**Hand-over note: hand-flown caged mini drone**

The customer is a toy brand that sells only online. It wants a palm-sized drone in a closed cage, flown with bare hands and no controller. It backs away from a hand and rises from a palm held under it. Its returns today are parcel damage, first-crash breakages and controllers that won't pair.

- Volume: 200,000 a year over all colours. Indoor use, age eight and up.
- Must fit the brand's tray: 125 x 125 x 60 mm high.
- Flying mass: 28 g.
- One built-in 3.7 V lithium cell, as the air-freight papers cover. Hover for 0.09 h (5.4 minutes) at 7.7 W.
- Full lift at least 1.5 times its weight, so that it can recover from a toss.
- Full charge in about an hour from the brand's 5 V lead, which has a micro USB B plug of 6.85 x 1.8 mm.
- People hold the toy down with a thumb on its highest point while they push the plug in: 35 N, straight down.
- It notices a hand at 250 mm in front, behind, left, right and above.
- A 12 mm test finger must not pass the cage to moving blades.
- It flies on after a 1.5 m fall on a hard floor.
- A jammed blade stops all drive within half a second. One press stops it even if the software hangs.
- The returns desk can change a broken propeller with hand tools, and can see which one goes where.
- EN IEC 62115 applies to battery and charging.

The maker has injection and rubber moulding, die casting, stamping, turning, painting and printing, and a board assembly line. Regular suppliers cover springs, wire forming, die cutting, sheet metal, motors, cells and connectors.

# The design

## What the hand, the thumb and the fall ask

- **Energy:** 7.7 W x 0.09 h = 0.69 Wh, or 187 mAh at 3.7 V.
- **Fall:** at 33 g, my estimate of the flying mass, 1.5 m gives 0.033 x 9.81 x 1.5 = 0.49 J. If the rim gives 3 mm, the mean force is about 160 N.
- **Thumb:** 35 N runs from the top to the charging plug. It needs a path that spares cage, cell and screws.
- **Finger:** every opening must stay so far under 12 mm that no fingertip reaches a blade, yet air must pass.

## Choices weighed

| Question | Chosen | Alternative | Why it loses |
|---|---|---|---|
| Lift | four fixed propellers, 37 mm | one coaxial pair, about 115 mm | needs a tilting mechanism to roll and pitch, exposed to every fall |
| Size | 110 mm saucer | 125 mm, the tray's limit, with 42 mm propellers | frame and cage grow by 3.5 g; hover power goes with mass^1.5 / diameter, 1.16 / 1.14, so nothing is gained |
| Motors | brushed coreless, one switch each | brushless | six switches a motor, 24 in all, on a board 19 mm wide |
| Main board | upright in a central core | flat | its corners would lie 13.6 mm from the rotor axes, under the blades |
| Cage split | top and bottom, at the rim | left and right halves | the lattice openings would lie across the mould's pull |
| Side sensing | four pulsed emitters, two receivers beside the post | a receiver at each emitter | more leads in channels 1.7 mm wide that already hold two |

## Four rotors and what turns them

The axes stand on a 44 mm square. Blades of 36.9 mm tip to tip leave 7.1 mm between neighbours, about 1.5 mm to the core and about 2.5 mm to the latch pockets in the rim.

The motors are 6 x 15 mm, 16,000 rpm/V and 0.85 ohm. Their torque constant is 60 / (2π x 16,000) = 0.6 mN m/A. All four rotors do the same work, and about 0.05 A of each current covers the motor's own friction:

| State | Torque | Speed | Current |
|---|---|---|---|
| Hover | 0.41 mN m | 29,700 rpm | 0.73 A |
| Full throttle | 0.75 mN m, the motor's rating | 40,000 rpm | 1.3 A |
| Current limit | 1.2 mN m | – | 2.05 A |

I estimate 17 g of thrust a rotor at full throttle, with 12 % lost on the cage: 4 x 17 x 0.88 / 33 = 1.8 times the weight. That takes 40,000 / 16,000 + 1.3 x 0.85 = 3.6 V at the motor, so the figure falls as the cell empties.

There is no gearing. Each propeller presses on the 0.8 mm shaft, which runs in the motor's own sleeve bearings. Each motor stands in a leg of the frame, between ledges under its end cap and a cap on the core cover.

The cell holds 200 mAh. Full throttle draws 5.2 A against its 6 A, and all motors at their limit draw 8.2 A against 12 A in bursts.

## A cage that must keep fingers out and still open

Dome and dish carry the same eightfold honeycomb of 0.9 mm ribs. No opening takes a ball of 11 mm. The skin is 0.8 mm thick.

The seam lies at 27.7 mm, just above the blades at 25.6 mm, so the propellers go on from above into an open bowl. Four latches hold the cage while eight 1.4 x 4 mm screws are driven from below. Beside each latch two pegs drop into a pocket of the frame, so a grip on the rim moves both bands together and the barb stays hooked.

## The thumb against the plug

A post rises 2.4 mm above the cage and takes the thumb. It stands on the core cover, whose roof has a 7.6 mm wide bolster lying on the main board's top edge. The charging socket is soldered to the same board's lower edge and looks down through the floor. Thumb and plug therefore squeeze the board: 35 / (7.6 x 0.8) = 5.8 MPa on its edge if it takes the whole load.

The board stands 0.8 mm beyond the post's edge, so the cover's roof also bends. That needs a test.

## Seeing hands

Four emitters look out through the rim and one up through the post. Two receivers, left and right of the post, see their echoes in turn; the post would half hide a hand on the far side from a single one. The status lamp is a chip on the main board, and shines up through a 2 mm hole in the cover's roof. Black sleeves with closed backs and a spacer in the post's bore stop direct light.

A palm below raises the air pressure. A barometer on the main board feels it through four floor slots of 5.8 x 1.2 mm.

## Pieces, materials and moulds

At 200,000 a year every shaped plastic piece is injection moulded, with draft along one pull.

| Piece | Material | Process and what it asks |
|---|---|---|
| Lower frame | PA6, painted | moulded; windows under the wire keepers and latches let the mould form them without slides |
| Upper cage | PA6, painted | moulded; a recess above each barb lets the cavity reach it |
| Core cover | PA6, painted | moulded; parted at the deck, 18.8 mm up |
| Propellers A, B | PP | moulded in two hands |
| Sleeves, post, button | black ABS | moulded; opaque round the emitters |
| Main and top board | FR4, 0.8 mm | etched, routed, reflowed |
| Tapes, pad | foam | die cut |

PA6 is tough and fills the frame's 0.6 mm arms and legs. PP blades bend when they strike something.

Bought: motors, cell, optical parts with one spacer, charging socket, switch, plugs with their sockets, pin headers and screws.

## Leads, assembly and repair

Each motor's two leads run along its arm, in lanes on both sides of the cover's screw. Each rim emitter's pair snaps under keepers with a 0.45 mm gap for 0.6 mm leads. All end in six plugs; the cell's three leads are soldered.

1. Press in the motors and drop in the button.
2. Lower boards and cell into the core as one unit.
3. Set the sleeves with their emitters, lay the leads, push in the plugs and solder the cell.
4. Screw down the core cover and set the post.
5. Press on the propellers, then close and screw the cage.

To change a propeller, the desk undoes eight screws, presses the barbs in through their windows and lifts the cage. Tweezers pull the propeller off by its lugs. One pip marks type A and two mark type B, on blade, cover arm and frame.

## Check against the brief

- **Tray:** met; 110.4 mm over the sensor sleeves, 53 mm high, in 125 x 125 x 60 mm.
- **28 g:** missed; about 33 g with leads and paint. The frame alone is about 8 g. Frame, cage and cover, about 15 g by my estimate, must together lose 5 g, plus whatever smaller openings add. Walls of 0.6 mm instead of 0.8 save at most 15 x 0.2 / 0.8 = 3.8 g, so material must also come out of their shape, and the result be proved in the fall.
- **7.7 W in hover:** to be tested. The motors take 4 x 0.73 x (29,700 / 16,000 + 0.73 x 0.85) = 7.2 W, which leaves 0.5 W for the rest.
- **0.09 h:** to be tested. 0.74 Wh / 7.7 W = 0.096 h, but only if the cell is drained completely, so an aged one will fall short. The weight cut helps: at 28 g the motors take 7.2 x (28 / 33)^1.5 = 5.6 W, and the flight 0.09 x (5.6 + 0.5) / 0.74 = 74 % of the cell, plus what the smaller openings cost; whether an aged cell then lasts is to be tested.
- **Lift 1.5:** to be tested; 1.8 by estimate on a charged cell, and less near empty.
- **Charge in an hour:** to be tested. 200 mAh / 0.27 A = 44 minutes, plus the taper at the end.
- **Plug:** met; the socket's mouth is 6.9 x 1.85 mm, the plug 6.85 x 1.8 mm.
- **One built-in cell:** met; a single 3.7 V lithium-polymer pouch, soldered in. Whether the air-freight papers cover this one has to be asked of the brand.
- **35 N:** to be tested, for the cover's roof and the charging socket's solder joints.
- **Hand at 250 mm:** to be tested in all directions, as is a palm below. The receivers' 4 mm domes stand 5.8 mm to each side of the post's axis and 3.2 mm in front of it, and the post's radius is 3.1 mm. From a hand straight to the right it hides 3.1 - (3.2 - 2) = 1.9 mm of the left dome's width, and the right dome, just as wide and in line with it, hides all 4 mm. The right one has no post in its way, but must reach 250 mm alone, as the left one must for a hand on the left; if they can't, the two have to stand out of line. To front and rear both look past the post by 5.8 - 2 - 3.1 = 0.7 mm.
- **Test finger:** missed. Openings under 11 mm stop its 12 mm body, but its narrower tip reaches in, and the blades turn only about 7 mm above the dish's underside, and near the rim, where the dish rises, only about 6 mm. A small child's finger could pass, and an age limit doesn't stop it. Dish and dome need openings so small that neither reaches a blade; their size has to be worked out and tried. The extra ribs cost lift and hide part of each echo from the receivers, so lift and hand distances are to be tested behind them.
- **1.5 m fall:** to be tested.
- **Jam and stop:** the processor cuts all four motors after 0.2 s at the current limit, and each press resets it through a capacitor. Both are to be tested. Below 2.05 x 0.85 = 1.7 V at the motor a jammed one never reaches that limit, so at low throttle the jam stop is missed: the processor needs a lower limit there, which isn't in the model yet.
- **Propeller change:** to be tested. Every place is marked, but the latches' short tabs must give over 0.4 mm without cracking.
- **EN IEC 62115:** to be tested. The charger reads a thermistor in the cell and refuses to charge below 0 or above 45 °C.

Two limits stay. Brushed motors wear, and the soldered cell ends the toy's life when it ages.

The model that follows doesn't have these yet, and all three hold up its release:

- smaller openings, for the fingers' sake
- the lighter shell, on which flight time hangs
- the lower current limit at low throttle, so that a jam stops the drive there too

design.py (build123d, millimetres) builds the pieces and their assembly, and ends with product, the parts list, where each made piece names the folder of its shop programs. Its other words: bodies: what moves as one, the first standing still; joins: how the copies of a body hold; joints: a tree, each at 0 in the pose drawn; holds_by: the pair that keeps a setting, or hand, or load; stops: copies that meet at the end of a range; followers: pushed along until they touch; cables: drawn only; order: each copy with the way it comes from, and how far; show: about six seconds of the product at work; yearly: how many are made in a year; spec: the ratings, loads, sizes and flows of such a product; drives: what moves each axis; balances: it walks, flies, swims or balances. Part 1 of 2:

FILE: design.py
import math
from functools import cache

from build123d import *
from build123d.topology import SkipClean


# Mouldings
WALL = 0.8
THIN = 0.6  # the frame's arms, legs and pockets
COVER_THIN = 0.7  # the cover's arms and caps, and the tips of deep ribs
DRAFT = 0.7  # degrees
PLAY = 0.1  # a side, in seats and slots
LOOSE = 0.25  # a side, round soldered parts
CRUSH = 0.04  # a side, on the ribs and flats of press fits
LEAD_IN = 0.3

# Saucer
RIM_R = 55
RIM_ROUND = 4.5
RIM_LEAN = 1.5  # degrees, both ways from the seam
SEAM_Z, BAND_TOP_Z = 27.7, 34.5
DOME_R, DOME_APEX_Z = 125, 45.1
TURRET_FOOT_R, TURRET_TOP_R, TURRET_Z, TURRET_ROUND = 18.5, 14.4, 50.6, 1
DISH_Z, DISH_FLAT_R, DISH_RISE, DISH_ROUND = 17.1, 40, 13, 10
SLOT_Z, SLOT_ANGLES, SLOT_ROUND = 24.8, (11.8, 37.5), 0.8

# Honeycomb: the nodes of one zigzag rib as (radius, degrees off a main spoke), and the first and last node of each opening
RIB, MESH_ROUND, WEDGE = 0.9, 0.4, 22.5
RIB_BEVEL = 0.2
NODES = [(7, 12.3), (14.2, 12.3), (19.2, 12.3), (25.4, 8.7), (30.8, 12.3), (36.6, 9.3), (41.9, 12.3), (47.4, 9.4), (52.3, 13)]
DOME_MESH = [(0, 1), (1, 3), (3, 5), (5, 7), (7, 8)], [(0, 2), (2, 4), (4, 6), (6, 8)]  # on the spokes, between them
DISH_MESH = [(2, 3), (3, 5), (5, 7), (7, 8)], [(2, 4), (4, 6), (6, 8)]

# Latches, on the diagonals
LATCH_W, LATCH_R, LATCH_TIP_Z = 4.4, 53.9, 22.6
BARB, BARB_LAND, CATCH_Z = 0.65, 0.4, SLOT_Z - 2 * PLAY
WINDOW_R = 52.6
POCKET_R, POCKET_W, POCKET_TOP_Z = 51.9, 11.4, 27.4  # the frame's pocket round a latch
STOP_W, STOP_TOP_Z, BUTTRESS_R = 6.8, 24.4, 39  # the low middle of its back wall stops the tab
PEG_Y, PEG_R, PEG_TIP_Z = 4.3, (52.65, 53.85), 25.7  # two ribs of the cage end in the pocket

# Core: the pod below the deck, the cover's column above it
CORE_X, CORE_Y, SCOOP_R, CORE_ROUND = 24.4, 21.2, 20, 1
POD_Z, DECK_Z, CORE_TOP_Z = 4.8, 18.8, 40.2
FLOOR_Z = POD_Z + WALL
VENT_X, VENT_L, VENT_W = (7.8, 9.9), 5.8, 1.2

# Arms, legs and gussets
MOTOR_PITCH = 44
MOTOR_R = MOTOR_PITCH / math.sqrt(2)
DIAGONALS, SQUARES = (45, 135, 225, 315), (0, 90, 180, 270)
ARM_W, ARM_Z, ARM_TOP_Z, ARM_ROUND, ARM_ROOT_R = 5.8, 15.6, 22.1, 1.8, 9
LEG_TOP_D, LEG_D, LEG_BOWL_Z = 8.9, 8.4, 7.4
LEG_BORE = LEG_D - 2 * THIN
FOOT_D, FOOT_ROUND = 2.1, 0.5
PORT_W, PORT_Z = 2.2, (5, 8)  # the four windows of a leg
GRIP_W, GRIP_TOP_Z, LEDGE_R = 0.9, 15, 1  # ribs that grip the can and carry its end cap
GROOVE_GAP = 0.72  # between the can and the groove of its leads
FENCE_W, FENCE_TOP_Z = 3.3, 20.2  # two fences keep the leads off an arm's screw
CAP_TOP_Z, CAP_HOLE, CAP_SEAT_H = 22.7, 3, 1.2
GUSSET_W, GUSSET_RIB = (4, 2.8), 0.75
GUSSET_KEEL = [(34, 13.6), (44, 16.2), (52.5, 20.4)]  # (radius, z)

PIP_D, PIP_H, PIP_PITCH = 1, 0.3, 1.6
BLADE_PIP_R, BLADE_PIP_Z, ARM_PIP_R, GUSSET_PIP_R = 5, 1, 16.5, 36.7
PIPS = (1, 2, 1, 2)

# Sensor channels and seats
CHANNEL_W, CHANNEL_IN = 3, 1.7
KEEPER_R, KEEPER_L, KEEPER_GAP, KEEPER_H = (21.5, 30.3, 37.9), 1.8, 0.45, 0.7
DIVIDER_R, DIVIDER_L = 44.4, 1.8  # parts the emitter's two legs
SENSOR_Z, SLEEVE_D, SLEEVE_R = 23.7, 5.6, (47.3, 55.2)
SLEEVE_KEY_R, SLEEVE_KEY_W, SLEEVE_KEY_T, SLEEVE_KEY_DROP = 50.5, 4.6, 1, 3.9
SEAT_R, SEAT_TOP_Z, SADDLE_R, NOTCH_FLARE = 47.1, 26.8, 48.3, 0.6
TONGUE_Z, PRESSER_Y, PRESSER_R = 25.4, 1.7, 51

# Screws: 1.4 x 4 pan-head, thread-forming
SCREW_D, SCREW_L, SCREW_HEAD_D, SCREW_HEAD_H = 1.4, 4, 2.7, 1.16
PILOT_D, PILOT_DEPTH, CLEAR_D, SINK_D = 1.1, 3.8, 1.6, 2.9
BOSS_D, SINK_BOSS_D = 2.8, 4.3
RIM_SCREW = (52.2, 6.2)
RIM_SCREW_Z = SEAM_Z - WALL
ARM_SCREW_R, ARM_SCREW_Z = 22, 16.8

# Motor: coreless 6 x 15, shaft 0.8
MOTOR_D, MOTOR_L, SHAFT_D, SHAFT_OUT = 6, 15, 0.8, 4.8
END_CAP_H, END_BOSS_D, END_BOSS_H, NOSE_D, NOSE_H = 1.2, 4, 1.4, 2.2, 0.5
CAN_T, MAGNET_D, COIL_D, COIL_T, AIR_GAP = 0.3, 4.2, 5.1, 0.3, 0.15
MOTOR_Z = CAP_TOP_Z - WALL - MOTOR_L

# Propeller: rows of (radius, leading edge, trailing edge, blade angle)
PROP_D, PROP_Z, HUB_D, HUB_Z, DIMPLE_H = 37, 25.6, 4, (-2.2, 1.9), 0.1
BORE_TOP = MOTOR_Z + MOTOR_L + SHAFT_OUT - PROP_Z  # the shaft bottoms in the hub
BLADE = [(1, 1.3, 1.3, 30), (3.5, 1.6, 1.6, 32), (6, 2.2, 2.2, 27), (8.5, 2.7, 2.7, 21), (11, 3.1, 3.1, 17), (13.5, 3.3, 3.3, 14),
         (15.5, 3.2, 3.2, 12), (17, 2.8, 2.8, 11), (18, 2, 2, 10), (PROP_D / 2 - 0.05, 0.8, 0.8, 10)]  # 21 mm pitch
BLADE_T, BLADE_EDGE, BLADE_CAMBER = 0.7, 0.4, 0.04
HUB_WAIST, LUG_R, LUG_W = 1.2, 2.8, 0.9
PROP_ANGLES = (135, 45, 10, 170)

# Post and optics: T-1 (3 mm) lamps
POST_D, POST_TIP_D, POST_TOP_Z, POST_FLOAT = 6.2, 5.4, 53, 0.2
POST_SINK, BOLSTER_W = 0.4, 7.6  # the post stands in a recess of the cover, over a bolster that lies on the main board's edge
POST_Z = CORE_TOP_Z - POST_SINK
LED_D, LED_H, LED_GRIP, SLEEVE_BACK = 3, 5.2, 2.5, 1  # a sleeve's closed back screens the receivers
LED_CRUSH = 0.03  # a side: ABS bears less than nylon
LED_PITCH, LED_PIN, LED_HOLE, SLEEVE_HOLE = 2.54, 0.5, 0.9, 0.8
PIN_PITCH, PIN, PIN_HOLE, PIN_OUT = 1.27, 0.4, 0.7, 0.8
RIM_LED_R, RIM_LED_LEGS, TOP_LED_Z = SLEEVE_R[0] + SLEEVE_BACK, 3.2, 45.6
RECEIVER_D, RECEIVERS_AT = 4, ((-5.8, -3.2), (5.8, -3.2))  # one on each side of the post, which would shade a single one
FLANGE_D, FLANGE_H, STANDOFF, STAGGER = 4.6, 1, 1, 0.6  # the receivers stand on cranked legs, and pass through the cover

# Boards. On the main board u runs along -x and v upward from the pod's floor; its top side looks to +y
BOARD_T, BOARD_W, BOARD_H, BOARD_Y, BOARD_ROUND = 0.8, 19, 33.5, 3.9, 0.6
WAIST_W, WAIST_V = 16, (14.5, 29)  # lets the leads pass
GUIDE_X, GUIDE_H, TOP_GUIDE_H = 8.8, 9, 2.5
TOP_BOARD_Z, TOP_BOARD_W, TOP_BOARD_Y, TOP_BOARD_CUT = 37.4, 16.2, (-5.6, 3.8), 1
HEADER_X, HEADER_Y, HEADER_DROP, HEADER_T, HEADER_H = 5.15, 2.3, 1.6, 2.1, 1  # 1 x 4 at 1.27
HEADER_OUT = 0.4  # the pins are clipped short over the top board, so that the cover's bolster bears on the main board alone
HEADER_V = TOP_BOARD_Z - HEADER_DROP - FLOOR_Z
USB_U, USB_V, USB_W, USB_H, USB_L, USB_OVER = -2.7, 2.7, 7.5, 2.5, 5, 0.7
USB_MOUTH = (6.9, 1.85, 3.5)  # micro USB B receptacle: width, height, depth
USB_PEG, USB_PEG_HOLE, USB_TAB, USB_TAB_HOLE = (2.5, 1.46), 0.85, (3.5, -1.24), (1.3, 0.6)  # its four shell legs
BUTTON_AT, BUTTON_D, BUTTON_PROUD, BUTTON_FLANGE_D, BUTTON_FLANGE_H = (-4.2, 6.8), 2.6, 1, 4, 1.5
BUTTON_GAP, SWITCH_TRAVEL = 0.3, 0.2  # the gap takes up the tolerances of floor, board and switch
BUTTON_TRAVEL = BUTTON_GAP + SWITCH_TRAVEL
TOE_W, TOE_H, TOE_NOTCH_W, OVERTRAVEL = 1.8, 0.6, 3.6, 0.4  # the button's toe runs in a notch of the main board; the switch trips first
TOE_NOTCH_H = TOE_H + BUTTON_TRAVEL + OVERTRAVEL
SHOE_W, SHOE_T = 4.8, 1.2  # the flange's flat side spans that notch, and bears on the board at both sides of it
SWITCH, PLUNGER = (3, 2.5, 1.2), (1.7, 0.7, 0.8)
SWITCH_V = BUTTON_FLANGE_H + BUTTON_GAP + PLUNGER[1] + SWITCH[1] / 2
SOCKET_U, SOCKET_L, SOCKET_H, SOCKET_WALL, SOCKET_PITCH = 3.1, 4.5, 1.5, 0.3, 1.2  # Molex Pico-EZmate
PLUG_TIGHT = 0.015  # a side
REAR_V, FRONT_V, EMITTER_V = 15.1, 19.9, 25.9  # rows of sockets, all above the pod's rim
CELL_PADS_U, CELL_PADS_V, CELL_HOLE, NTC_V = 1.7, 30.3, 1.1, 31.2
LAMP, LAMP_U, LAMP_V, LAMP_HOLE = (3, 1.5, 1), -5.8, 32.3, 2  # a side-view chip that shines up through a hole in the cover's roof

# Cell. Two squeezed tapes press it on its ribs, and the main board into its guides; a pad lies between its top and the cover's stop
CELL_W, CELL_T, CELL_H, CELL_ROUND, CELL_Z = 17, 6, 28, 1.5, 6.4
CELL_SWELL = 0.6  # room toward the board for the pouch to thicken with age
TERRACE_H, TERRACE_T = 3, 3  # where the protection strip and the thermistor lie
TAPE_W, TAPE_H, TAPE_T, TAPE_ROUND, TAPE_V, TAPE_SQUEEZE = 8, 4, 3, 0.5, (11.6, 23.4), 0.8
PAD_W, PAD_T, PAD_SQUEEZE = 16, 2, 0.5
CELL_Y = BOARD_Y - TAPE_T + TAPE_SQUEEZE - CELL_T / 2
CRADLE_X, CRADLE_Y, RAIL_X, TOP_CRADLE_Z = 2.5, -3.3, 4.9, 28.5  # ribs round the cell
CELL_STOP_Y, CELL_STOP_Z = -2.2, CELL_Z + CELL_H + PAD_T - PAD_SQUEEZE

# Leads
WIRE, CELL_WIRE, BEND = 0.6, 0.9, 3.1  # diameters of AWG 30 and AWG 24; bend radius in diameters

UP = (Align.CENTER, Align.CENTER, Align.MIN)
DOWN = (Align.CENTER, Align.CENTER, Align.MAX)
OUT = (Align.MIN, Align.CENTER)
OUT_UP = (Align.MIN, Align.CENTER, Align.MIN)
FAR = 60  # past everything


def slope(degrees):
    return math.tan(math.radians(degrees))


def polar(radius, degrees):
    return radius * math.cos(math.radians(degrees)), radius * math.sin(math.radians(degrees))


def turned(angles):
    return Locations(*[Rot(0, 0, a) for a in angles])


def patterned(part, angles):
    return [part.rotate(Axis.Z, a, transform=True) for a in angles]


def drafted(plan, start, end):
    """The plan, true at height start, raised or sunk to end; its sides lean in on the way."""
    with BuildPart() as prism:
        extrude(plan.sketch, amount=abs(end - start), taper=DRAFT)
        if end < start:
            mirror(about=Plane.XY, mode=Mode.REPLACE)
    return prism.part.translate((0, 0, start))


def on_dome(radius):
    return radius, DOME_APEX_Z - DOME_R + math.sqrt(DOME_R**2 - radius**2)


def on_dish(radius):
    return radius, DISH_Z + max(radius - DISH_FLAT_R, 0) * slope(DISH_RISE)


def near(vertices, point):
    return vertices.sort_by_distance((*point, 0))[0]


@cache
def dome_body(inset=0):
    """The cage's skin as a solid, from the seam up, moved in by inset."""
    lean, edge, low = slope(RIM_LEAN), on_dome(RIM_R + 1), SEAM_Z - 5
    with BuildPart() as body:
        with BuildSketch(Plane.XZ) as section:
            with BuildLine():
                Polyline(edge, (edge[0], low), (-5, low), (-5, TURRET_Z), (TURRET_TOP_R, TURRET_Z), on_dome(TURRET_FOOT_R))
                ThreePointArc(on_dome(TURRET_FOOT_R), on_dome(RIM_R / 2), edge)
            make_face()
            Polygon((-FAR, 0), (RIM_R + lean * SEAM_Z, 0), (RIM_R - lean * (FAR - SEAM_Z), FAR), (-FAR, FAR), align=None, mode=Mode.INTERSECT)
            fillet(near(section.vertices(), edge), RIM_ROUND)
            fillet([near(section.vertices(), corner) for corner in ((TURRET_TOP_R, TURRET_Z), on_dome(TURRET_FOOT_R))], TURRET_ROUND)
            if inset:
                offset(amount=-inset, kind=Kind.INTERSECTION)
            with Locations((0, SEAM_Z)):
                Rectangle(FAR, FAR, align=Align.MIN, mode=Mode.INTERSECT)
        revolve(axis=Axis.Z)
    return body.part.rotate(Axis.Z, 180 - WEDGE / 2)


@cache
def dish_body(inset=0):
    """The lower frame's skin as a solid, from the seam down, moved in by inset."""
    lean, edge, high = slope(RIM_LEAN), on_dish(RIM_R + 1), SEAM_Z + 5
    with BuildPart() as body:
        with BuildSketch(Plane.XZ) as section:
            Polygon(edge, (edge[0], high), (-5, high), (-5, DISH_Z), on_dish(DISH_FLAT_R), align=None)
            fillet(near(section.vertices(), on_dish(DISH_FLAT_R)), DISH_ROUND)
            Polygon((-FAR, 0), (RIM_R - lean * SEAM_Z, 0), (RIM_R + lean * (FAR - SEAM_Z), FAR), (-FAR, FAR), align=None, mode=Mode.INTERSECT)
            fillet(near(section.vertices(), edge), RIM_ROUND)
            if inset:
                offset(amount=-inset, kind=Kind.INTERSECTION)
            Rectangle(FAR, SEAM_Z, align=Align.MIN, mode=Mode.INTERSECT)
        revolve(axis=Axis.Z)
    return body.part.rotate(Axis.Z, 180 - WEDGE / 2)


def mesh_opening(first, last, middle):
    """One opening of the honeycomb, between two zigzag ribs and two arcs, symmetric about the angle middle."""
    nodes = [n for k, n in enumerate(NODES[first:last + 1], first) if k != 1 or k in (first, last)]
    rib = [Vector(*polar(r, -abs(a - middle))) for r, a in nodes]
    sides = [Axis(a + (b - a).normalized().rotate(Axis.Z, 90) * RIB / 2, b - a) for a, b in zip(rib, rib[1:])]
    edge = [sides[0].position - sides[0].direction, *[a.intersect(b) for a, b in zip(sides, sides[1:])], sides[-1].position + sides[-1].direction * (rib[-1] - rib[-2]).length]
    with BuildSketch() as opening:
        Polygon(*[(p.X, p.Y) for p in edge], (FAR + 10, 0), *[(p.X, -p.Y) for p in edge[::-1]], align=None)
        Circle(nodes[-1][0] - RIB / 2, mode=Mode.INTERSECT)
        Circle(nodes[0][0] + RIB / 2, mode=Mode.SUBTRACT)
        fillet(opening.vertices().filter_by(lambda v: abs(v.Y) > RIB / 2), MESH_ROUND)
    return opening.face().rotate(Axis.Z, middle)


def honeycomb(mesh):
    """What is left of one eighth of a disc, centred on +x, when the openings are cut."""
    with BuildSketch() as ribs:
        Polygon((0, 0), polar(FAR, -WEDGE), polar(FAR, WEDGE), align=None)
        add([mesh_opening(first, last, 0) for first, last in mesh[0]], mode=Mode.SUBTRACT)
        add([mesh_opening(first, last, WEDGE).rotate(Axis.Z, turn) for first, last in mesh[1] for turn in (0, -2 * WEDGE)], mode=Mode.SUBTRACT)
    return ribs.sketch


@cache
def core_body(end_z, inset=0):
    """The eight-sided core from the deck to end_z; its corners are scooped out round the propellers."""
    way = 1 if end_z > DECK_Z else -1
    with BuildSketch() as plan:
        Rectangle(CORE_X - 2 * inset, CORE_Y - 2 * inset)
        with GridLocations(MOTOR_PITCH, MOTOR_PITCH, 2, 2):
            Circle(SCOOP_R + inset, mode=Mode.SUBTRACT)
        fillet(plan.vertices(), CORE_ROUND + 0.4 - inset)
    with BuildPart() as body:
        add(drafted(plan, DECK_Z, end_z - way * inset))
        fillet(body.edges().group_by(Axis.Z)[-1 if way > 0 else 0], CORE_ROUND - inset)
    return body.part


@cache
def arm_body(end_z, inset=0):
    """One half of a motor arm along +x, from the deck to end_z."""
    half, rise = ARM_W / 2 - inset, end_z - DECK_Z - math.copysign(inset, end_z - DECK_Z)
    crown = half - abs(rise) * slope(RIM_LEAN)
    with BuildPart() as body:
        with BuildSketch(Plane.YZ.offset(ARM_ROOT_R)) as section:
            Polygon((-half, DECK_Z), (half, DECK_Z), (crown, DECK_Z + rise), (-crown, DECK_Z + rise), align=None)
            fillet(section.vertices().group_by(Axis.Y)[-1 if rise > 0 else 0], ARM_ROUND - inset)
        extrude(amount=MOTOR_R - ARM_ROOT_R, dir=(1, 0, 0))
    return body.part


@cache
def leg_body(top_d, low_d):
    """A leg's outside or inside about the z axis: a slender cone that ends in a bowl."""
    with BuildPart() as body:
        with BuildSketch(Plane.XZ):
            with BuildLine():
                Polyline((0, LEG_BOWL_Z - low_d / 2), (0, DECK_Z), (top_d / 2, DECK_Z), (low_d / 2, LEG_BOWL_Z))
                CenterArc((0, LEG_BOWL_Z), low_d / 2, 0, -90)
            make_face()
            with Locations((0, LEG_BOWL_Z - low_d / 2 + 0.1)):
                Rectangle(FAR, FAR, align=Align.MIN, mode=Mode.INTERSECT)
        revolve(axis=Axis.Z)
    return body.part.rotate(Axis.Z, WEDGE)


def leg_bore():
    return leg_body(LEG_TOP_D - 2 * THIN, LEG_BORE)


@cache
def leg_ports():
    """The four windows in a leg's bowl, about the z axis."""
    with BuildPart() as ports:
        with BuildSketch(Plane.XY.offset(PORT_Z[0])):
            with PolarLocations(LEG_BORE / 4, 4):
                Rectangle(LEG_D / 2, PORT_W, align=OUT)
        extrude(amount=PORT_Z[1] - PORT_Z[0])
    return ports.part


def lead_groove():
    """The way of a motor's two leads, from the window that faces the core up to the arm."""
    height, radius = DECK_Z - PORT_Z[1], MOTOR_D / 2 + GROOVE_GAP
    with BuildPart() as groove:
        with Locations((0, 0, PORT_Z[1])):
            Cone(radius, radius + height * slope(DRAFT), height, align=UP)
            Box(LEG_D, PORT_W, height, rotation=(0, 0, 180), align=OUT_UP, mode=Mode.INTERSECT)
    return groove.part


@cache
def motor_grips():
    """Four ribs in a leg: they grip the can, lead it in, and carry its end cap on a ledge."""
    grip, seat_z, outer = MOTOR_D / 2 - CRUSH, MOTOR_Z - END_BOSS_H, LEG_D / 2
    with BuildPart() as rib:
        with BuildSketch(Plane.XZ):
            Polygon((LEDGE_R, PORT_Z[0] - 2), (outer, PORT_Z[0] - 2), (outer, GRIP_TOP_Z + 2), (grip, GRIP_TOP_Z), (grip, seat_z), (LEDGE_R, seat_z), align=None)
        revolve(axis=Axis.Z)
        with BuildSketch(Plane.XY.offset(PORT_Z[0] - 2)):
            Rectangle(LEG_D, GRIP_W, align=OUT, rotation=180)
        extrude(amount=GRIP_TOP_Z, taper=DRAFT, mode=Mode.INTERSECT)
        add(leg_body(LEG_TOP_D - THIN, LEG_BORE + THIN), mode=Mode.INTERSECT)
    with BuildPart() as ribs:
        add(patterned(rib.part, DIAGONALS))
    return ribs.part


def gusset_plan(inset=0, past=0):
    (root, _), _, (tip, _) = GUSSET_KEEL
    wide, narrow = (w / 2 - inset for w in GUSSET_W)
    with BuildSketch() as plan:
        Polygon((root - past, -wide), (tip + past, -narrow), (tip + past, narrow), (root - past, wide), align=None)
    return plan


@cache
def gusset():
    """Two keels under the web that runs from a leg to the rim, along +x."""
    top = GUSSET_KEEL[-1][1] + WALL
    with BuildPart() as keels:
        add(drafted(gusset_plan(), top, GUSSET_KEEL[0][1] - 1))
        add(drafted(gusset_plan(GUSSET_RIB, 1), GUSSET_KEEL[0][1] - 1, top + 1), mode=Mode.SUBTRACT)
        with BuildSketch(Plane.XZ):
            with BuildLine():
                ThreePointArc(*GUSSET_KEEL)
                Polyline(GUSSET_KEEL[-1], (GUSSET_KEEL[-1][0], top), (GUSSET_KEEL[0][0], top), GUSSET_KEEL[0])
            make_face()
        extrude(amount=GUSSET_W[0], both=True, mode=Mode.INTERSECT)
        add(dish_body(WALL / 2), mode=Mode.SUBTRACT)
    return keels.part


def notch_half(z, play=PLAY):
    """Half the width of a sensor's notch at height z."""
    return SLEEVE_D / 2 + play + (z - SENSOR_Z) * slope(DRAFT)


@cache
def sensor_notch():
    """The U that takes a sensor sleeve, along +x, flared at the seam."""
    throat = SEAM_Z - NOTCH_FLARE
    side = [(notch_half(SENSOR_Z), SENSOR_Z), (notch_half(throat), throat), (notch_half(throat) + NOTCH_FLARE, SEAM_Z)]
    with BuildPart() as notch:
        with BuildSketch(Plane.YZ.offset(SEAT_R - 1)):
            with BuildLine():
                Polyline(*side, *[(-y, z) for y, z in side[::-1]])
                CenterArc((0, SENSOR_Z), side[0][0], 180, 180)
            make_face()
        extrude(amount=RIM_R - SEAT_R + 2, dir=(1, 0, 0))
    return notch.part


@cache
def rim_slot():
    """One of the eight notches in the lower band, centred on +x."""
    half = RIM_R * math.sin(math.radians(SLOT_ANGLES[1] - SLOT_ANGLES[0]) / 2)
    low = half - (SEAM_Z - SLOT_Z) * slope(3)
    with BuildPart() as slot:
        with BuildSketch(Plane.YZ.offset(RIM_R - 4)) as section:
            Polygon((-low, SLOT_Z), (low, SLOT_Z), (half, SEAM_Z), (-half, SEAM_Z), align=None)
            fillet(section.vertices().group_by(Axis.Y)[0], SLOT_ROUND)
        extrude(amount=5, dir=(1, 0, 0))
    return slot.part


BAND_DRAFT = (BAND_TOP_Z - SEAM_Z) * slope(DRAFT)
SLOT_PLACES = [a + side * sum(SLOT_ANGLES) / 2 for a in SQUARES for side in (1, -1)]
RIM_SCREWS = [Rot(0, 0, a) * Pos(RIM_SCREW[0], side * RIM_SCREW[1]) for a in SQUARES for side in (1, -1)]
ARM_SCREWS = [Rot(0, 0, a) * Pos(ARM_SCREW_R, 0) for a in DIAGONALS]
MOTORS = [Rot(0, 0, a) * Pos(MOTOR_R, 0) for a in DIAGONALS]


@cache
def sensor_run():
    """What stands on the dish along +x: the wire channel with its keepers, and the sleeve's seat between two screw bosses."""
    with BuildPart() as channel:
        with BuildSketch(Plane.XZ) as side:
            end = (SEAT_R + 0.5, on_dish(SEAT_R + 0.5)[1] + DECK_Z - DISH_Z)
            Polygon(end, (DISH_FLAT_R, DECK_Z), (ARM_ROOT_R, DECK_Z), (ARM_ROOT_R, DISH_Z), (end[0], DISH_Z), align=None)
            fillet(near(side.vertices(), (DISH_FLAT_R, DECK_Z)), DISH_ROUND)
        extrude(amount=CHANNEL_W / 2, both=True)
        Box(2 * FAR, CHANNEL_IN, FAR, align=UP, mode=Mode.SUBTRACT)
        with BuildSketch(Plane.XY.offset(DECK_Z)):
            with Locations((DIVIDER_R, 0)):
                Rectangle(DIVIDER_L, WALL, align=OUT)
        extrude(amount=SENSOR_Z - DECK_Z, taper=DRAFT)
        chamfer(channel.edges().group_by(Axis.Z)[-1].sort_by(Axis.X)[-1], LEAD_IN)
        with BuildSketch(*[Plane.YZ.offset(r) for r in KEEPER_R]) as lips:
            with Locations((0, DECK_Z)):
                Rectangle(CHANNEL_W, KEEPER_H, align=(Align.CENTER, Align.MIN))
                Rectangle(KEEPER_GAP, KEEPER_H, align=(Align.CENTER, Align.MIN), mode=Mode.SUBTRACT)
            chamfer(lips.vertices().group_by(Axis.Y)[-1].sort_by(Axis.X)[1:3], LEAD_IN)
        extrude(amount=KEEPER_L / 2, both=True)
    with BuildPart() as seat:
        with BuildSketch(Plane.XY.offset(DISH_Z)):
            with Locations((SEAT_R, 0)):
                Rectangle(RIM_R, SLEEVE_D + 2 * (PLAY + WALL), align=OUT)
        extrude(amount=SEAT_TOP_Z - DISH_Z, taper=DRAFT)
        with BuildSketch(Plane.XY.offset(DISH_Z)):
            with Locations((RIM_SCREW[0] - THIN, 0)):
                Rectangle(RIM_R, 2 * RIM_SCREW[1], align=OUT)
        extrude(amount=SEAT_TOP_Z - DISH_Z, taper=DRAFT)
        with Locations(*[p * Pos(0, 0, DISH_Z) for p in RIM_SCREWS[:2]]):
            Cone(SINK_BOSS_D / 2 + (SEAM_Z - DISH_Z) * slope(DRAFT), SINK_BOSS_D / 2, SEAM_Z - DISH_Z, align=UP)
        with BuildSketch(Plane.YZ.offset(SADDLE_R)):
            Polygon(*[(side * notch_half(z), z) for side, z in ((-1, DISH_Z), (1, DISH_Z), (1, SEAM_Z), (-1, SEAM_Z))], align=None)
        extrude(amount=FAR, mode=Mode.SUBTRACT)
    with BuildPart() as run:
        add([channel.part, seat.part])
        add(dish_body(WALL / 2), mode=Mode.INTERSECT)
    return run.part


@cache
def board_guides(height):
    """Two slotted blocks that wedge the main board's edges, standing on z = 0."""
    with BuildPart() as slot:
        for z, play in ((0, -CRUSH), (height - 2 * LEAD_IN, height * slope(DRAFT) - CRUSH), (height, PLAY + LEAD_IN)):
            with BuildSketch(Plane.XY.offset(z)):
                with Locations((0, BOARD_Y + BOARD_T / 2)):
                    Rectangle(BOARD_W + 2 * play, BOARD_T + 2 * play)
        loft(ruled=True)
    with BuildPart() as guide:
        with BuildSketch():
            with Locations((GUIDE_X, BOARD_Y - PLAY - WALL - 0.1)):
                Rectangle(CORE_X, CORE_Y, align=Align.MIN)
        extrude(amount=height, taper=DRAFT)
    with BuildPart() as guides:
        add(guide.part)
        mirror(about=Plane.YZ)
        add(slot.part, mode=Mode.SUBTRACT)
    return guides.part


def cell_rib(start, length, way, height):
    """A rib that stands on z = 0 and runs off from the cell's face at start, at the angle way; a ramp leads the cell in."""
    with BuildPart() as rib:
        with BuildSketch():
            Rectangle(length, COVER_THIN + 2 * height * slope(DRAFT), align=OUT)
        extrude(amount=height, taper=DRAFT)
        chamfer(rib.edges().group_by(Axis.Z)[-1].sort_by(Axis.X)[0], 3 * LEAD_IN)
    return rib.part.rotate(Axis.Z, way).translate(start)


@cache
def cell_stops(height):
    """Two ribs behind the cell and one at each of its sides, standing on z = 0."""
    with BuildPart() as stops:
        for side in (1, -1):
            add(cell_rib((side * CRADLE_X, CELL_Y - CELL_T / 2), CORE_Y, -90, height))
            add(cell_rib((side * (CELL_W / 2 + PLAY), CRADLE_Y - PLAY), CORE_X, 90 - 90 * side, height))
    return stops.part


@cache
def pod_fittings():
    """Inside the pod: the board's guides, the cell's stops, two ribs between cell and board, two rails that keep the cell off the vents,
    and two cheeks that clock the button's toe.."""
    face = CELL_Y + CELL_T / 2 + CELL_SWELL
    with BuildPart() as fittings:
        with Locations((0, 0, FLOOR_Z)):
            add([board_guides(GUIDE_H), cell_stops(GUIDE_H)])
            add([cell_rib((side * CRADLE_X, face), BOARD_Y - face, 90, GUIDE_H) for side in (1, -1)])
        with Locations(*[(side * RAIL_X, CELL_Y, FLOOR_Z) for side in (1, -1)]):
            Box(WALL, CELL_T - 1, CELL_Z - FLOOR_Z, align=UP)
        with Locations(*[(BUTTON_AT[0] + side * (TOE_W / 2 + PLAY + THIN / 2), BOARD_Y, FLOOR_Z) for side in (1, -1)]):
            Box(THIN, 2 * BOARD_T, TOE_NOTCH_H - 2 * PLAY, align=UP)
        add(core_body(POD_Z, WALL / 2), mode=Mode.INTERSECT)
    return fittings.part


@cache
def latch_pocket():
    """Round a latch at +x: two ribs on the lower band and a back wall, which a buttress ties to the gusset.
    The wall's ends back the cage's pegs, so that a grip moves both bands as one and the barb stays hooked."""
    with BuildSketch() as outside:
        with Locations((POCKET_R, 0)):
            Rectangle(2 * RIM_ROUND, POCKET_W, align=OUT)
    with BuildSketch() as inside:
        with Locations((POCKET_R + THIN, 0)):
            Rectangle(3 * RIM_ROUND, POCKET_W - 2 * THIN, align=OUT)
    with BuildSketch() as spine:
        Rectangle(2 * FAR, WALL)
    with BuildPart() as buttress:
        with BuildSketch(Plane.XZ):
            Polygon((BUTTRESS_R, DISH_Z), (POCKET_R + THIN / 2, DISH_Z), (POCKET_R + THIN / 2, STOP_TOP_Z), (POCKET_R, STOP_TOP_Z), align=None)
        extrude(amount=WALL, both=True)
        add(drafted(spine, DISH_Z, POCKET_TOP_Z), mode=Mode.INTERSECT)
    with BuildPart() as pocket:
        with BuildSketch(Plane.XY.offset(POCKET_TOP_Z)):
            add(outside.sketch)
        extrude(amount=DISH_Z - POCKET_TOP_Z, taper=-DRAFT)
        add(drafted(inside, POCKET_TOP_Z, DISH_Z), mode=Mode.SUBTRACT)
        with BuildSketch(Plane.YZ.offset(POCKET_R)):
            with Locations((0, POCKET_TOP_Z)):
                Trapezoid(STOP_W, POCKET_TOP_Z - STOP_TOP_Z, 80, rotation=180, align=(Align.CENTER, Align.MIN))
        extrude(amount=2 * THIN, both=True, mode=Mode.SUBTRACT)
        add(buttress.part)
        add(dish_body(WALL / 2), mode=Mode.INTERSECT)
    return pocket.part


def pips(count, radius, top, depth):
    """A row of pips along +x from radius; they stand to height top, and are rooted depth below it."""
    with BuildPart() as row:
        with Locations(*[(radius + k * PIP_PITCH, 0, top) for k in range(count)]):
            Cone(PIP_D / 2, PIP_D / 2 - depth * slope(5), depth, align=DOWN)
    return row.part


def latch_window(inner=WINDOW_R):
    with BuildPart() as window:
        with Locations((inner, 0, DISH_Z)):
            Box(RIM_ROUND, LATCH_W + 0.4, SLOT_Z - DISH_Z, align=OUT_UP)
    return window.part


def keeper_windows():
    """The openings under the pairs of wire keepers, through which the mould forms them."""
    with BuildPart() as windows:
        with Locations(*[(r, 0, DECK_Z) for r in KEEPER_R]):
            Box(KEEPER_L, CHANNEL_IN, DECK_Z - ARM_Z, align=DOWN)
    return windows.part


def screw_sink(depth):
    """A counterbore and clearance hole, driven upward; the screw's head bears on z = 0."""
    with BuildPart() as sink:
        Cone(SINK_D / 2 + depth * slope(DRAFT), SINK_D / 2, depth, align=DOWN)
        Cylinder(CLEAR_D / 2, 2 * WALL, align=UP)
    return sink.part


def pilot_hole():
    """A screw's pilot with its lead-in, from z = 0 upward."""
    with BuildPart() as pilot:
        Cylinder(PILOT_D / 2, PILOT_DEPTH, align=UP)
        Cone(PILOT_D / 2 + 0.2, PILOT_D / 2, LEAD_IN, align=UP)
    return pilot.part


@cache
def leg():
    """A motor's socket with its foot, windows and ribs, about the z axis."""
    with BuildPart() as foot:
        Cone(FOOT_D / 2 - 0.05, FOOT_D / 2 + 0.05, LEG_BOWL_Z - LEG_BORE / 2 - 0.2, align=UP)
        fillet(foot.edges().sort_by(Axis.Z)[0], FOOT_ROUND)
    with BuildPart() as socket:
        add([leg_body(LEG_TOP_D, LEG_D), foot.part])
        add([leg_bore(), leg_ports(), lead_groove()], mode=Mode.SUBTRACT)
        add(motor_grips())
    return socket.part


def arm_seat():
    """The screw's seat across an arm's trough. Two fences on it take the cover's boss between them, and leave a lane for one lead at each side."""
    seat_z, near_r = ARM_SCREW_Z + WALL, BOSS_D / 2 + PLAY
    with BuildPart() as fence:
        with BuildSketch(Plane.XY.offset(seat_z)):
            with Locations((near_r, 0)):
                Rectangle(WALL, FENCE_W, align=OUT)
        extrude(amount=FENCE_TOP_Z - seat_z, taper=DRAFT)
        chamfer(fence.edges().group_by(Axis.Z)[-1].sort_by(Axis.X)[:3], LEAD_IN)
    with BuildPart() as seat:
        with Locations((ARM_SCREW_R, 0, seat_z)):
            Box(2 * (near_r + WALL), ARM_W, seat_z - ARM_Z, align=DOWN)
        add(arm_body(ARM_Z, THIN / 2), mode=Mode.INTERSECT)
        with Locations((ARM_SCREW_R, 0)):
            add(patterned(fence.part, (0, 180)))
    return seat.part


@cache
def frame_arm():
    """Along +x: the wire trough with its screw seat, the leg and the gusset."""
    with BuildPart() as arm:
        add([arm_body(ARM_Z), gusset()])
        with Locations((MOTOR_R, 0)):
            add([leg_bore(), lead_groove()], mode=Mode.SUBTRACT)
            add(leg())
        add(arm_body(ARM_Z, THIN), mode=Mode.SUBTRACT)
        add(arm_seat())
        with Locations((ARM_SCREW_R, 0, ARM_SCREW_Z)):
            add(screw_sink(ARM_SCREW_Z - ARM_Z), mode=Mode.SUBTRACT)
        add(core_body(POD_Z, WALL / 2).rotate(Axis.Z, -DIAGONALS[0]), mode=Mode.SUBTRACT)
    return arm.part


@cache
def pod():
    """The cup under the dish, open to the four arms; its floor has the barometer's vents and the openings of socket and button."""
    with BuildPart() as cup:
        add(core_body(POD_Z))
        add(core_body(POD_Z, WALL), mode=Mode.SUBTRACT)
        add(patterned(arm_body(ARM_Z, THIN), DIAGONALS), mode=Mode.SUBTRACT)
        with Locations(*[Rot(0, 0, a) * Pos(ARM_ROOT_R, 0, DISH_Z + WALL) for a in SQUARES]):
            Box(CORE_X / 2, CHANNEL_IN, DECK_Z - DISH_Z, align=OUT_UP, mode=Mode.SUBTRACT)
        add(pod_fittings())
        with BuildSketch(Plane.XY.offset(FLOOR_Z)):
            with Locations(*[(side * x, 0) for x in VENT_X for side in (1, -1)]):
                SlotOverall(VENT_L, VENT_W, rotation=90)
            with Locations((-USB_U, BOARD_Y + BOARD_T + USB_H / 2)):
                RectangleRounded(USB_W + 2 * LOOSE, USB_H + 2 * LOOSE, 2 * LOOSE)
            with Locations(BUTTON_AT):
                Circle(BUTTON_D / 2 + 1.5 * PLAY)
        extrude(amount=-2 * WALL, mode=Mode.SUBTRACT)
    return cup.part


def dish_eighth(plan, fittings, cuts):
    """One eighth of the dish and its rim band, centred on +x."""
    with BuildPart() as eighth:
        add(dish_body())
        add(dish_body(WALL), mode=Mode.SUBTRACT)
        extrude(plan.sketch, amount=FAR, dir=(0, 0, 1), mode=Mode.INTERSECT)
        add(fittings)
        add(cuts, mode=Mode.SUBTRACT)
    return eighth.part


def make_lower_frame():
    with BuildSketch() as lattice:
        add(honeycomb(DISH_MESH))
        Circle(NODES[2][0] - RIB / 2, mode=Mode.SUBTRACT)
    with BuildSketch() as sensor_plan:
        add(lattice.sketch)
        with Locations((ARM_ROOT_R, 0)):
            Rectangle(RIM_R - ARM_ROOT_R, CHANNEL_W, align=OUT)
        with Locations((SEAT_R, 0)):
            Rectangle(RIM_R - SEAT_R, SLEEVE_D + 2 * (PLAY + WALL), align=OUT)
    with BuildSketch() as motor_plan:
        add([lattice.sketch, gusset_plan().sketch])
        Rectangle(MOTOR_R, ARM_W - THIN, align=OUT, mode=Mode.SUBTRACT)
        with Locations((MOTOR_R, 0)):
            Circle(LEG_D / 2, mode=Mode.SUBTRACT)
    with BuildPart() as sensor_cuts:
        add([sensor_notch(), keeper_windows()])
        with Locations(*[p * Pos(0, 0, RIM_SCREW_Z) for p in RIM_SCREWS[:2]]):
            add(screw_sink(RIM_SCREW_Z - DISH_Z))
        with Locations((SLEEVE_KEY_R, 0)):
            Box(SLEEVE_KEY_T + 2 * PLAY, SLEEVE_KEY_W + 2 * PLAY, SENSOR_Z, align=UP)
    slots = [rim_slot().rotate(Axis.Z, a) for a in SLOT_PLACES[:2]]
    sensor_eighth = dish_eighth(sensor_plan, sensor_run(), [sensor_cuts.part, *slots])
    slots = [rim_slot().rotate(Axis.Z, a - DIAGONALS[0]) for a in (SLOT_PLACES[0], SLOT_PLACES[3])]
    motor_eighth = dish_eighth(motor_plan, [frame_arm(), latch_pocket()], [latch_window(), *slots])
    marked = {count: motor_eighth + pips(count, GUSSET_PIP_R, DISH_Z + WALL + PIP_H, 2 * PIP_H) for count in set(PIPS)}
    with BuildPart() as frame, SkipClean():
        add(patterned(sensor_eighth, SQUARES), clean=False)
        add(core_body(POD_Z, WALL / 2), clean=False, mode=Mode.SUBTRACT)
        add([pod(), *[marked[count].rotate(Axis.Z, a, transform=True) for count, a in zip(PIPS, DIAGONALS)]], clean=False)
    return frame.part


def latch_recess():
    """The recess in the upper band at +x; it runs on down the tab and ends on the barb."""
    with BuildSketch() as plan:
        with Locations((LATCH_R - BAND_DRAFT, 0)):
            Rectangle(RIM_ROUND, LATCH_W + 2 * BAND_DRAFT, align=OUT)
    return drafted(plan, BAND_TOP_Z, CATCH_Z)


def latch_hook():
    """The tab that hangs inside the lower band at +x; its barb catches under the window's lintel."""
    back = LATCH_R - WALL
    with BuildSketch() as plan:
        Rectangle(2 * FAR, LATCH_W - 0.1)
    with BuildPart() as hook:
        with BuildSketch(Plane.XZ):
            Polygon((back, SEAM_Z), (back + 0.1, LATCH_TIP_Z), (LATCH_R - LEAD_IN, LATCH_TIP_Z), (LATCH_R + BARB, CATCH_Z - BARB_LAND), (LATCH_R + BARB, SEAM_Z), align=None)
        extrude(amount=LATCH_W / 2, both=True)
        add(drafted(plan, SEAM_Z, LATCH_TIP_Z), mode=Mode.INTERSECT)
    return hook.part


def latch_pegs():
    """Two ribs inside the upper band at +x, which run on down into the frame's pocket."""
    inner, outer = PEG_R
    with BuildSketch() as plan:
        with Locations(*[(POCKET_R, side * PEG_Y) for side in (1, -1)]):
            Rectangle(RIM_ROUND, THIN + 2 * BAND_DRAFT + PLAY, align=OUT)
    with BuildPart() as pegs:
        with BuildSketch(Plane.XZ) as side:
            Polygon((inner, PEG_TIP_Z), (outer - PLAY / 2, PEG_TIP_Z), (outer, SEAM_Z), (RIM_R, SEAM_Z), (RIM_R, BAND_TOP_Z), (inner - 2 * BAND_DRAFT, BAND_TOP_Z), align=None)
            chamfer(side.vertices().group_by(Axis.Y)[0], LEAD_IN)
        extrude(amount=POCKET_W, both=True)
        add(drafted(plan, BAND_TOP_Z, PEG_TIP_Z), mode=Mode.INTERSECT)
        add(dome_body(WALL / 2) + dish_body(WALL / 2), mode=Mode.INTERSECT)
    return pegs.part


@cache
def sensor_tongue():
    """Closes a sensor's notch along +x; two ribs behind it hold the sleeve down."""
    throat = SEAM_Z - NOTCH_FLARE
    side = [(notch_half(TONGUE_Z, 0), TONGUE_Z), (notch_half(throat, 0), throat), (notch_half(throat, 0) + NOTCH_FLARE, SEAM_Z)]
    with BuildPart() as tongue:
        with BuildSketch(Plane.YZ):
            Polygon(*side, *[(-y, z) for y, z in side[::-1]], align=None)
        extrude(amount=FAR, dir=(1, 0, 0))
        add(dish_body(), mode=Mode.INTERSECT)
        with Locations((0, 0, SEAM_Z)):
            Cone(RIM_R - WALL + PLAY, RIM_R - WALL + PLAY / 2, SEAM_Z - SENSOR_Z, rotation=(0, 0, 180), align=DOWN, mode=Mode.SUBTRACT)
    with BuildSketch() as plan:
        with Locations((PRESSER_R, -PRESSER_Y), (PRESSER_R, PRESSER_Y)):
            Rectangle(RIM_R - WALL / 2 - PRESSER_R, WALL, align=OUT)
    with BuildPart() as whole:
        add(drafted(plan, BAND_TOP_Z, TONGUE_Z))
        add(dome_body(WALL / 2) + dish_body(WALL / 2), mode=Mode.INTERSECT)
        add(tongue.part)
        with BuildSketch(Plane.YZ):
            with Locations((0, SENSOR_Z)):
                Circle(SLEEVE_D / 2 + PLAY)
        extrude(amount=FAR, mode=Mode.SUBTRACT)
    return whole.part


@cache
def dome_eighth():
    """One eighth of dome, turret and rim band, centred on +x; the ribs' outer edges are broken."""
    skin = dome_body().shell()

    def on_rib(edge):
        p = edge @ 0.5
        return abs(p.Y) < p.X * slope(WEDGE - 0.01) and p.X > POST_D / 2 + RIB and skin.distance_to(p) < 0.001

    with BuildPart() as eighth:
        add(dome_body())
        add(dome_body(WALL), mode=Mode.SUBTRACT)
        with BuildSketch():
            add(honeycomb(DOME_MESH))
            Circle(POST_TIP_D / 2 + 0.1, mode=Mode.SUBTRACT)
        extrude(amount=FAR, dir=(0, 0, 1), mode=Mode.INTERSECT)
        chamfer(eighth.faces().filter_by(lambda f: abs(f.normal_at().Z) < 1e-6).edges().filter_by(on_rib), RIB_BEVEL)
        with Locations((0, 0, TURRET_Z - WALL)):
            Cone(POST_TIP_D / 2 + LEAD_IN, POST_TIP_D / 2 + 0.1, LEAD_IN, rotation=(0, 0, 90), align=UP, mode=Mode.SUBTRACT)
    return eighth.part

def make_upper_cage():
    with BuildSketch() as ties:
        with Locations(*RIM_SCREWS[:2]):
            Rectangle(RIM_ROUND, BOSS_D - 1, align=OUT)
    with BuildSketch() as pad:
        with Locations((LATCH_R - WALL - BAND_DRAFT, 0)):
            Rectangle(RIM_ROUND, LATCH_W + 2 * WALL, align=OUT)
    bosses = [p * Pos(0, 0, SEAM_Z) for p in RIM_SCREWS[:2]]
    with BuildPart() as sensor_eighth:
        add(drafted(ties, BAND_TOP_Z, SEAM_Z))
        with Locations(*bosses):
            Cone(BOSS_D / 2, BOSS_D / 2 + BAND_DRAFT, BAND_TOP_Z - SEAM_Z, align=UP)
        add(dome_body(WALL / 2), mode=Mode.INTERSECT)
        with Locations(*bosses):
            add(pilot_hole(), mode=Mode.SUBTRACT)
        add([dome_eighth(), sensor_tongue()])
    with BuildPart() as latch_eighth:
        add(drafted(pad, BAND_TOP_Z, SEAM_Z))
        add(dome_body(WALL / 2), mode=Mode.INTERSECT)
        add([dome_eighth(), latch_hook(), latch_pegs()])
        add(latch_recess(), mode=Mode.SUBTRACT)
    with BuildPart() as cage, SkipClean():
        add(patterned(sensor_eighth.part, SQUARES) + patterned(latch_eighth.part, DIAGONALS), clean=False)
    return cage.part


@cache
def cap_body(inset=0):
    """A motor cap about the z axis, from the deck up."""
    with BuildPart() as cap:
        with BuildSketch(Plane.XY.offset(DECK_Z)):
            Circle(LEG_TOP_D / 2 - inset)
        extrude(amount=CAP_TOP_Z - DECK_Z - inset, taper=DRAFT)
        if not inset:
            fillet(cap.edges().sort_by(Axis.Z)[-1], 0.5)
    return cap.part


def roof_fittings():
    """Under the cover's roof: the board's guides and the cell's stops. The two ribs behind the cell run on over it, where they keep it from
    the top board's pins."""
    ceiling, board_top = CORE_TOP_Z - WALL, FLOOR_Z + BOARD_H
    with BuildPart() as fittings:
        with BuildSketch(Plane.XY.offset(ceiling)):
            with Locations((0, CELL_STOP_Y)):
                Rectangle(2 * CRADLE_X + WALL, CORE_Y, align=(Align.CENTER, Align.MAX))
            with Locations((0, CELL_STOP_Y - WALL)):
                Rectangle(2 * CRADLE_X - WALL, CORE_Y, align=(Align.CENTER, Align.MAX), mode=Mode.SUBTRACT)
        extrude(amount=CELL_STOP_Z - ceiling, taper=DRAFT)
        with Locations((0, 0, ceiling)):
            add([mirror(f, Plane.XY, mode=Mode.PRIVATE) for f in (board_guides(TOP_GUIDE_H), cell_stops(ceiling - TOP_CRADLE_Z))])
        with BuildSketch(Plane.XY.offset(ceiling)):
            Circle(BOLSTER_W / 2)
            Rectangle(BOLSTER_W, BOARD_Y + BOARD_T + THIN, align=(Align.CENTER, Align.MIN))
        extrude(amount=board_top - CRUSH - ceiling)
        add(core_body(CORE_TOP_Z, WALL / 2), mode=Mode.INTERSECT)
    return fittings.part


def make_core_cover():
    with BuildPart() as cap_room:
        with BuildSketch(Plane.XZ):
            bore, seat, top = LEG_TOP_D / 2 - COVER_THIN, MOTOR_D / 2 + PLAY, CAP_TOP_Z - WALL
            Polygon((0, DECK_Z), (bore, DECK_Z), (bore - PLAY, top - CAP_SEAT_H - 2 * LEAD_IN), (seat, top - CAP_SEAT_H), (seat, top), (CAP_HOLE / 2, top),
                    (CAP_HOLE / 2, CAP_TOP_Z), (0, CAP_TOP_Z), align=None)
        revolve(axis=Axis.Z)
    with BuildPart() as cover:
        add(core_body(CORE_TOP_Z))
        add(patterned(arm_body(ARM_TOP_Z), DIAGONALS))
        with Locations(*MOTORS):
            add(cap_body())
        add(core_body(CORE_TOP_Z, WALL), mode=Mode.SUBTRACT)
        add(patterned(arm_body(ARM_TOP_Z, COVER_THIN), DIAGONALS), mode=Mode.SUBTRACT)
        with Locations(*MOTORS):
            add(cap_room.part, mode=Mode.SUBTRACT)
        add(roof_fittings())
        add([pips(count, ARM_PIP_R, ARM_TOP_Z + PIP_H, 2 * PIP_H).rotate(Axis.Z, a) for count, a in zip(PIPS, DIAGONALS)])
        with Locations(*[p * Pos(0, 0, ARM_SCREW_Z + WALL) for p in ARM_SCREWS]):
            height = ARM_TOP_Z - THIN / 2 - ARM_SCREW_Z - WALL
            Cone(BOSS_D / 2, BOSS_D / 2 + height * slope(DRAFT), height, align=UP)
            add(pilot_hole(), mode=Mode.SUBTRACT)
        # the post's recess, and the holes of its emitter, the receivers and the lamp
        with Locations((0, 0, POST_Z)):
            Cone(POST_D / 2 + PLAY, POST_D / 2 + PLAY + LEAD_IN / 2, POST_SINK, align=UP, mode=Mode.SUBTRACT)
        lamp_at = -LAMP_U, BOARD_Y + BOARD_T + LAMP[2] / 2
        for at, d in (((0, 0), LED_D), *[(place, FLANGE_D) for place in RECEIVERS_AT], (lamp_at, LAMP_HOLE - 2 * LOOSE)):
            with Locations((*at, FLOOR_Z + BOARD_H - CRUSH)):
                Cylinder(d / 2 + LOOSE, 2 * WALL, align=UP, mode=Mode.SUBTRACT)
                Cone(d / 2 + LOOSE + LEAD_IN, d / 2 + LOOSE, 2 * LEAD_IN, align=UP, mode=Mode.SUBTRACT)
    return cover.part


def crush_bore(d, crush=CRUSH):
    """The hole for a round part of diameter d: three flats give way as it goes in, and spare the wall round them."""
    with BuildSketch() as bore:
        Circle(d / 2 + PLAY)
        RegularPolygon(d / 2 - crush, 3, major_radius=False, rotation=90, mode=Mode.INTERSECT)
    return bore.sketch


def blade_section(radius, leading, trailing, angle):
    """A cambered section across the blade that lies along +x."""
    rise, arch = slope(angle), BLADE_CAMBER * (leading + trailing)
    thick = BLADE_T / math.cos(math.radians(angle))
    nose, tail, middle = leading, -trailing, (leading - trailing) / 2
    with BuildSketch(Plane.YZ.offset(radius)) as section:
        with BuildLine():
            for side in (1, -1):
                ThreePointArc((nose, nose * rise + side * BLADE_EDGE / 2), (middle, middle * rise + side * thick / 2 + arch * (side > 0)),
                              (tail, tail * rise + side * BLADE_EDGE / 2))
            for edge in (nose, tail):
                Line((edge, edge * rise - BLADE_EDGE / 2), (edge, edge * rise + BLADE_EDGE / 2))
        make_face()
    return section.sketch


def propeller(count):
    """Turns anticlockwise seen from above, and has count pips on each blade's root; z = 0 is the plane of the blades."""
    sections = [blade_section(*row) for row in BLADE]
    with BuildPart() as blade:
        loft(sections)
        add(pips(count, BLADE_PIP_R, BLADE_PIP_Z, BLADE_PIP_Z))
    with BuildPart() as prop:
        with BuildSketch(Plane.XZ) as hub:
            low, high = HUB_Z
            Polygon((0, low), (HUB_D / 2 - 0.05, low), (HUB_D / 2, -HUB_WAIST), (HUB_D / 2, HUB_WAIST), (HUB_D / 2 - 0.05, high), (0, high), align=None)
            fillet(hub.vertices().group_by(Axis.Y)[-1].sort_by(Axis.X)[-1], 0.5)
        revolve(axis=Axis.Z)
        with turned((0, 180)):
            add(blade.part)
        # lugs for the tweezers
        with BuildSketch():
            with PolarLocations(HUB_D / 4, 2, 90):
                Rectangle(LUG_R - HUB_D / 4, LUG_W, align=OUT)
        extrude(amount=high - 0.6, taper=3)
        extrude(Plane.XY.offset(low) * crush_bore(SHAFT_D), amount=BORE_TOP - low, mode=Mode.SUBTRACT)
        with Locations((0, 0, low)):
            Cone(SHAFT_D / 2 + 2 * PLAY, SHAFT_D / 2 - PLAY, LEAD_IN, align=UP, mode=Mode.SUBTRACT)
        with Locations((0, 0, high)):
            Cylinder(SHAFT_D / 2, DIMPLE_H, align=DOWN, mode=Mode.SUBTRACT)
    return prop.part


def make_propeller_a():
    return propeller(PIPS[0])


def make_propeller_b():
    with BuildPart() as prop:
        add(mirror(propeller(PIPS[1]), Plane.XZ, mode=Mode.PRIVATE))
    return prop.part


def make_sensor_sleeve():
    """Along +z from its closed back, which only the emitter's legs pass; the key points to -y."""
    length, key, grip = SLEEVE_R[1] - SLEEVE_R[0], SLEEVE_KEY_R - SLEEVE_R[0], SLEEVE_BACK + LED_GRIP
    bore, core, outer = LED_D / 2 + PLAY, LED_D / 2 - PLAY, lambda z: SLEEVE_D / 2 - abs(z - key) * slope(DRAFT)
    with BuildPart() as sleeve:
        with BuildSketch(Plane.XZ) as section:
            Polygon((0, 0), (outer(0), 0), (outer(key), key), (outer(length), length), (bore + (length - grip) * slope(DRAFT), length), (bore, grip + 2 * LEAD_IN),
                    (core, grip), (0, grip), align=None)
            fillet(section.vertices().group_by(Axis.Y)[-1], 0.3)
        revolve(axis=Axis.Z)
        extrude(Plane.XY.offset(SLEEVE_BACK) * crush_bore(LED_D, LED_CRUSH), amount=LED_GRIP + 2 * LEAD_IN, mode=Mode.SUBTRACT)
        with Locations(*[(x, 0) for x in pin_row(2, LED_PITCH)]):
            Cylinder(SLEEVE_HOLE / 2, SLEEVE_BACK, align=UP, mode=Mode.SUBTRACT)
        with BuildSketch(Plane.XY.offset(key)) as tab:
            with Locations((0, -SLEEVE_KEY_DROP)):
                Rectangle(SLEEVE_KEY_W, SLEEVE_KEY_DROP, align=(Align.CENTER, Align.MIN))
            chamfer(tab.vertices().group_by(Axis.Y)[0], LEAD_IN)
            Circle(SLEEVE_D / 2 - WALL / 2, mode=Mode.SUBTRACT)
        extrude(amount=SLEEVE_KEY_T / 2, both=True)
    return sleeve.part


def make_top_post():
    """Its foot stands on z = 0, its shoulder lies under the turret; it slips over the emitter and its spacer."""
    height, step, waist = POST_TOP_Z - POST_Z, TURRET_Z - WALL - POST_FLOAT - POST_Z, TOP_LED_Z - POST_Z
    bore, lean = LED_D / 2 + PLAY, slope(DRAFT)
    with BuildPart() as post:
        with BuildSketch(Plane.XZ) as section:
            Polygon((bore + waist * lean, 0), (POST_D / 2, 0), (POST_D / 2 - step * lean, step), (POST_TIP_D / 2, step),
                    (POST_TIP_D / 2 - (height - step) * lean, height), (bore + (height - waist) * lean, height), (bore, waist), align=None)
            fillet(section.vertices().group_by(Axis.Y)[-1].sort_by(Axis.X)[-1], 0.5)
            chamfer(section.vertices().group_by(Axis.Y)[0].sort_by(Axis.X)[0], LEAD_IN)
        revolve(axis=Axis.Z)
    return post.part


def make_button():
    """Its flange rests on z = 0; the flange's flat shoe slides along the main board, which keeps it upright; its toe reaches under the board."""
    with BuildPart() as button:
        Cone(BUTTON_D / 2 - 0.03, BUTTON_D / 2, WALL + BUTTON_PROUD, align=DOWN)
        fillet(button.edges().sort_by(Axis.Z)[0], 0.4)
        with BuildSketch():
            Circle(BUTTON_FLANGE_D / 2)
            with Locations((0, -BUTTON_FLANGE_D / 2)):
                Rectangle(SHOE_W, SHOE_T, align=(Align.CENTER, Align.MIN))
        extrude(amount=BUTTON_FLANGE_H, taper=DRAFT)
        chamfer(button.edges().group_by(Axis.Z)[-1], LEAD_IN)
        with BuildSketch():
            Rectangle(TOE_W, BUTTON_AT[1] - BOARD_Y - PLAY, align=(Align.CENTER, Align.MAX))
        extrude(amount=TOE_H, taper=DRAFT)
    return button.part


def pin_row(count, pitch=PIN_PITCH):
    return [(k - (count - 1) / 2) * pitch for k in range(count)]


def pair(point):
    return [(side * point[0], point[1]) for side in (-1, 1)]


def main_board_outline():
    with BuildSketch() as outline:
        Rectangle(BOARD_W, BOARD_H, align=(Align.CENTER, Align.MIN))
        with Locations((WAIST_W / 2, WAIST_V[0]), (-WAIST_W / 2 - BOARD_W, WAIST_V[0])):
            Rectangle(BOARD_W, WAIST_V[1] - WAIST_V[0], align=Align.MIN, mode=Mode.SUBTRACT)
        with Locations((-BUTTON_AT[0], 0)):
            Rectangle(TOE_NOTCH_W, 2 * TOE_NOTCH_H, mode=Mode.SUBTRACT)
        fillet(outline.vertices(), BOARD_ROUND)
    return outline.sketch


def make_main_board():
    with BuildPart() as board:
        with BuildSketch():
            add(main_board_outline())
            with Locations(*[(side * HEADER_X + u, HEADER_V) for side in (1, -1) for u in pin_row(4)]):
                Circle(PIN_HOLE / 2, mode=Mode.SUBTRACT)
            with Locations(*pair((CELL_PADS_U, CELL_PADS_V))):
                Circle(CELL_HOLE / 2, mode=Mode.SUBTRACT)
            with Locations((0, NTC_V)):
                Circle(PIN_HOLE / 2, mode=Mode.SUBTRACT)
            with Locations((USB_U, USB_V)):
                with Locations(*pair(USB_PEG)):
                    Circle(USB_PEG_HOLE / 2, mode=Mode.SUBTRACT)
                with Locations(*pair(USB_TAB)):
                    SlotOverall(*USB_TAB_HOLE, rotation=90, mode=Mode.SUBTRACT)
        extrude(amount=BOARD_T)
    return board.part


def top_board_outline():
    """Its front is notched round the cover's stop."""
    with BuildSketch() as outline:
        with Locations((0, TOP_BOARD_Y[0])):
            Rectangle(TOP_BOARD_W, TOP_BOARD_Y[1] - TOP_BOARD_Y[0], align=(Align.CENTER, Align.MIN))
        chamfer(outline.vertices().group_by(Axis.Y)[0], TOP_BOARD_CUT)
        with Locations((0, CELL_STOP_Y + 2 * LOOSE)):
            RectangleRounded(2 * CRADLE_X + WALL + 4 * LOOSE, CORE_Y, BOARD_ROUND, align=(Align.CENTER, Align.MAX), mode=Mode.SUBTRACT)
    return outline.sketch


# Where the legs of the optical parts stand, in a row along x
EMITTER_FEET = [(x, 0) for x in pin_row(2, LED_PITCH)]
RECEIVER_FEET = [(x, -STAGGER * (-1) ** k) for k, x in enumerate(pin_row(3))]


def make_top_board():
    with BuildPart() as board:
        with BuildSketch():
            add(top_board_outline())
            with Locations(*[(side * HEADER_X + x, HEADER_Y) for side in (1, -1) for x in pin_row(4)]):
                Circle(PIN_HOLE / 2, mode=Mode.SUBTRACT)
            with Locations(*EMITTER_FEET, *[(at[0] + y, at[1] - x) for at in RECEIVERS_AT for x, y in RECEIVER_FEET]):
                Circle(LED_HOLE / 2, mode=Mode.SUBTRACT)
        extrude(amount=BOARD_T)
    return board.part


def foam(width, thickness):
    with BuildPart() as blank:
        with BuildSketch():
            RectangleRounded(width, TAPE_H, TAPE_ROUND)
        extrude(amount=thickness)
    return blank.part


def make_foam_tape():
    return foam(TAPE_W, TAPE_T)


def make_foam_pad():
    return foam(PAD_W, PAD_T)
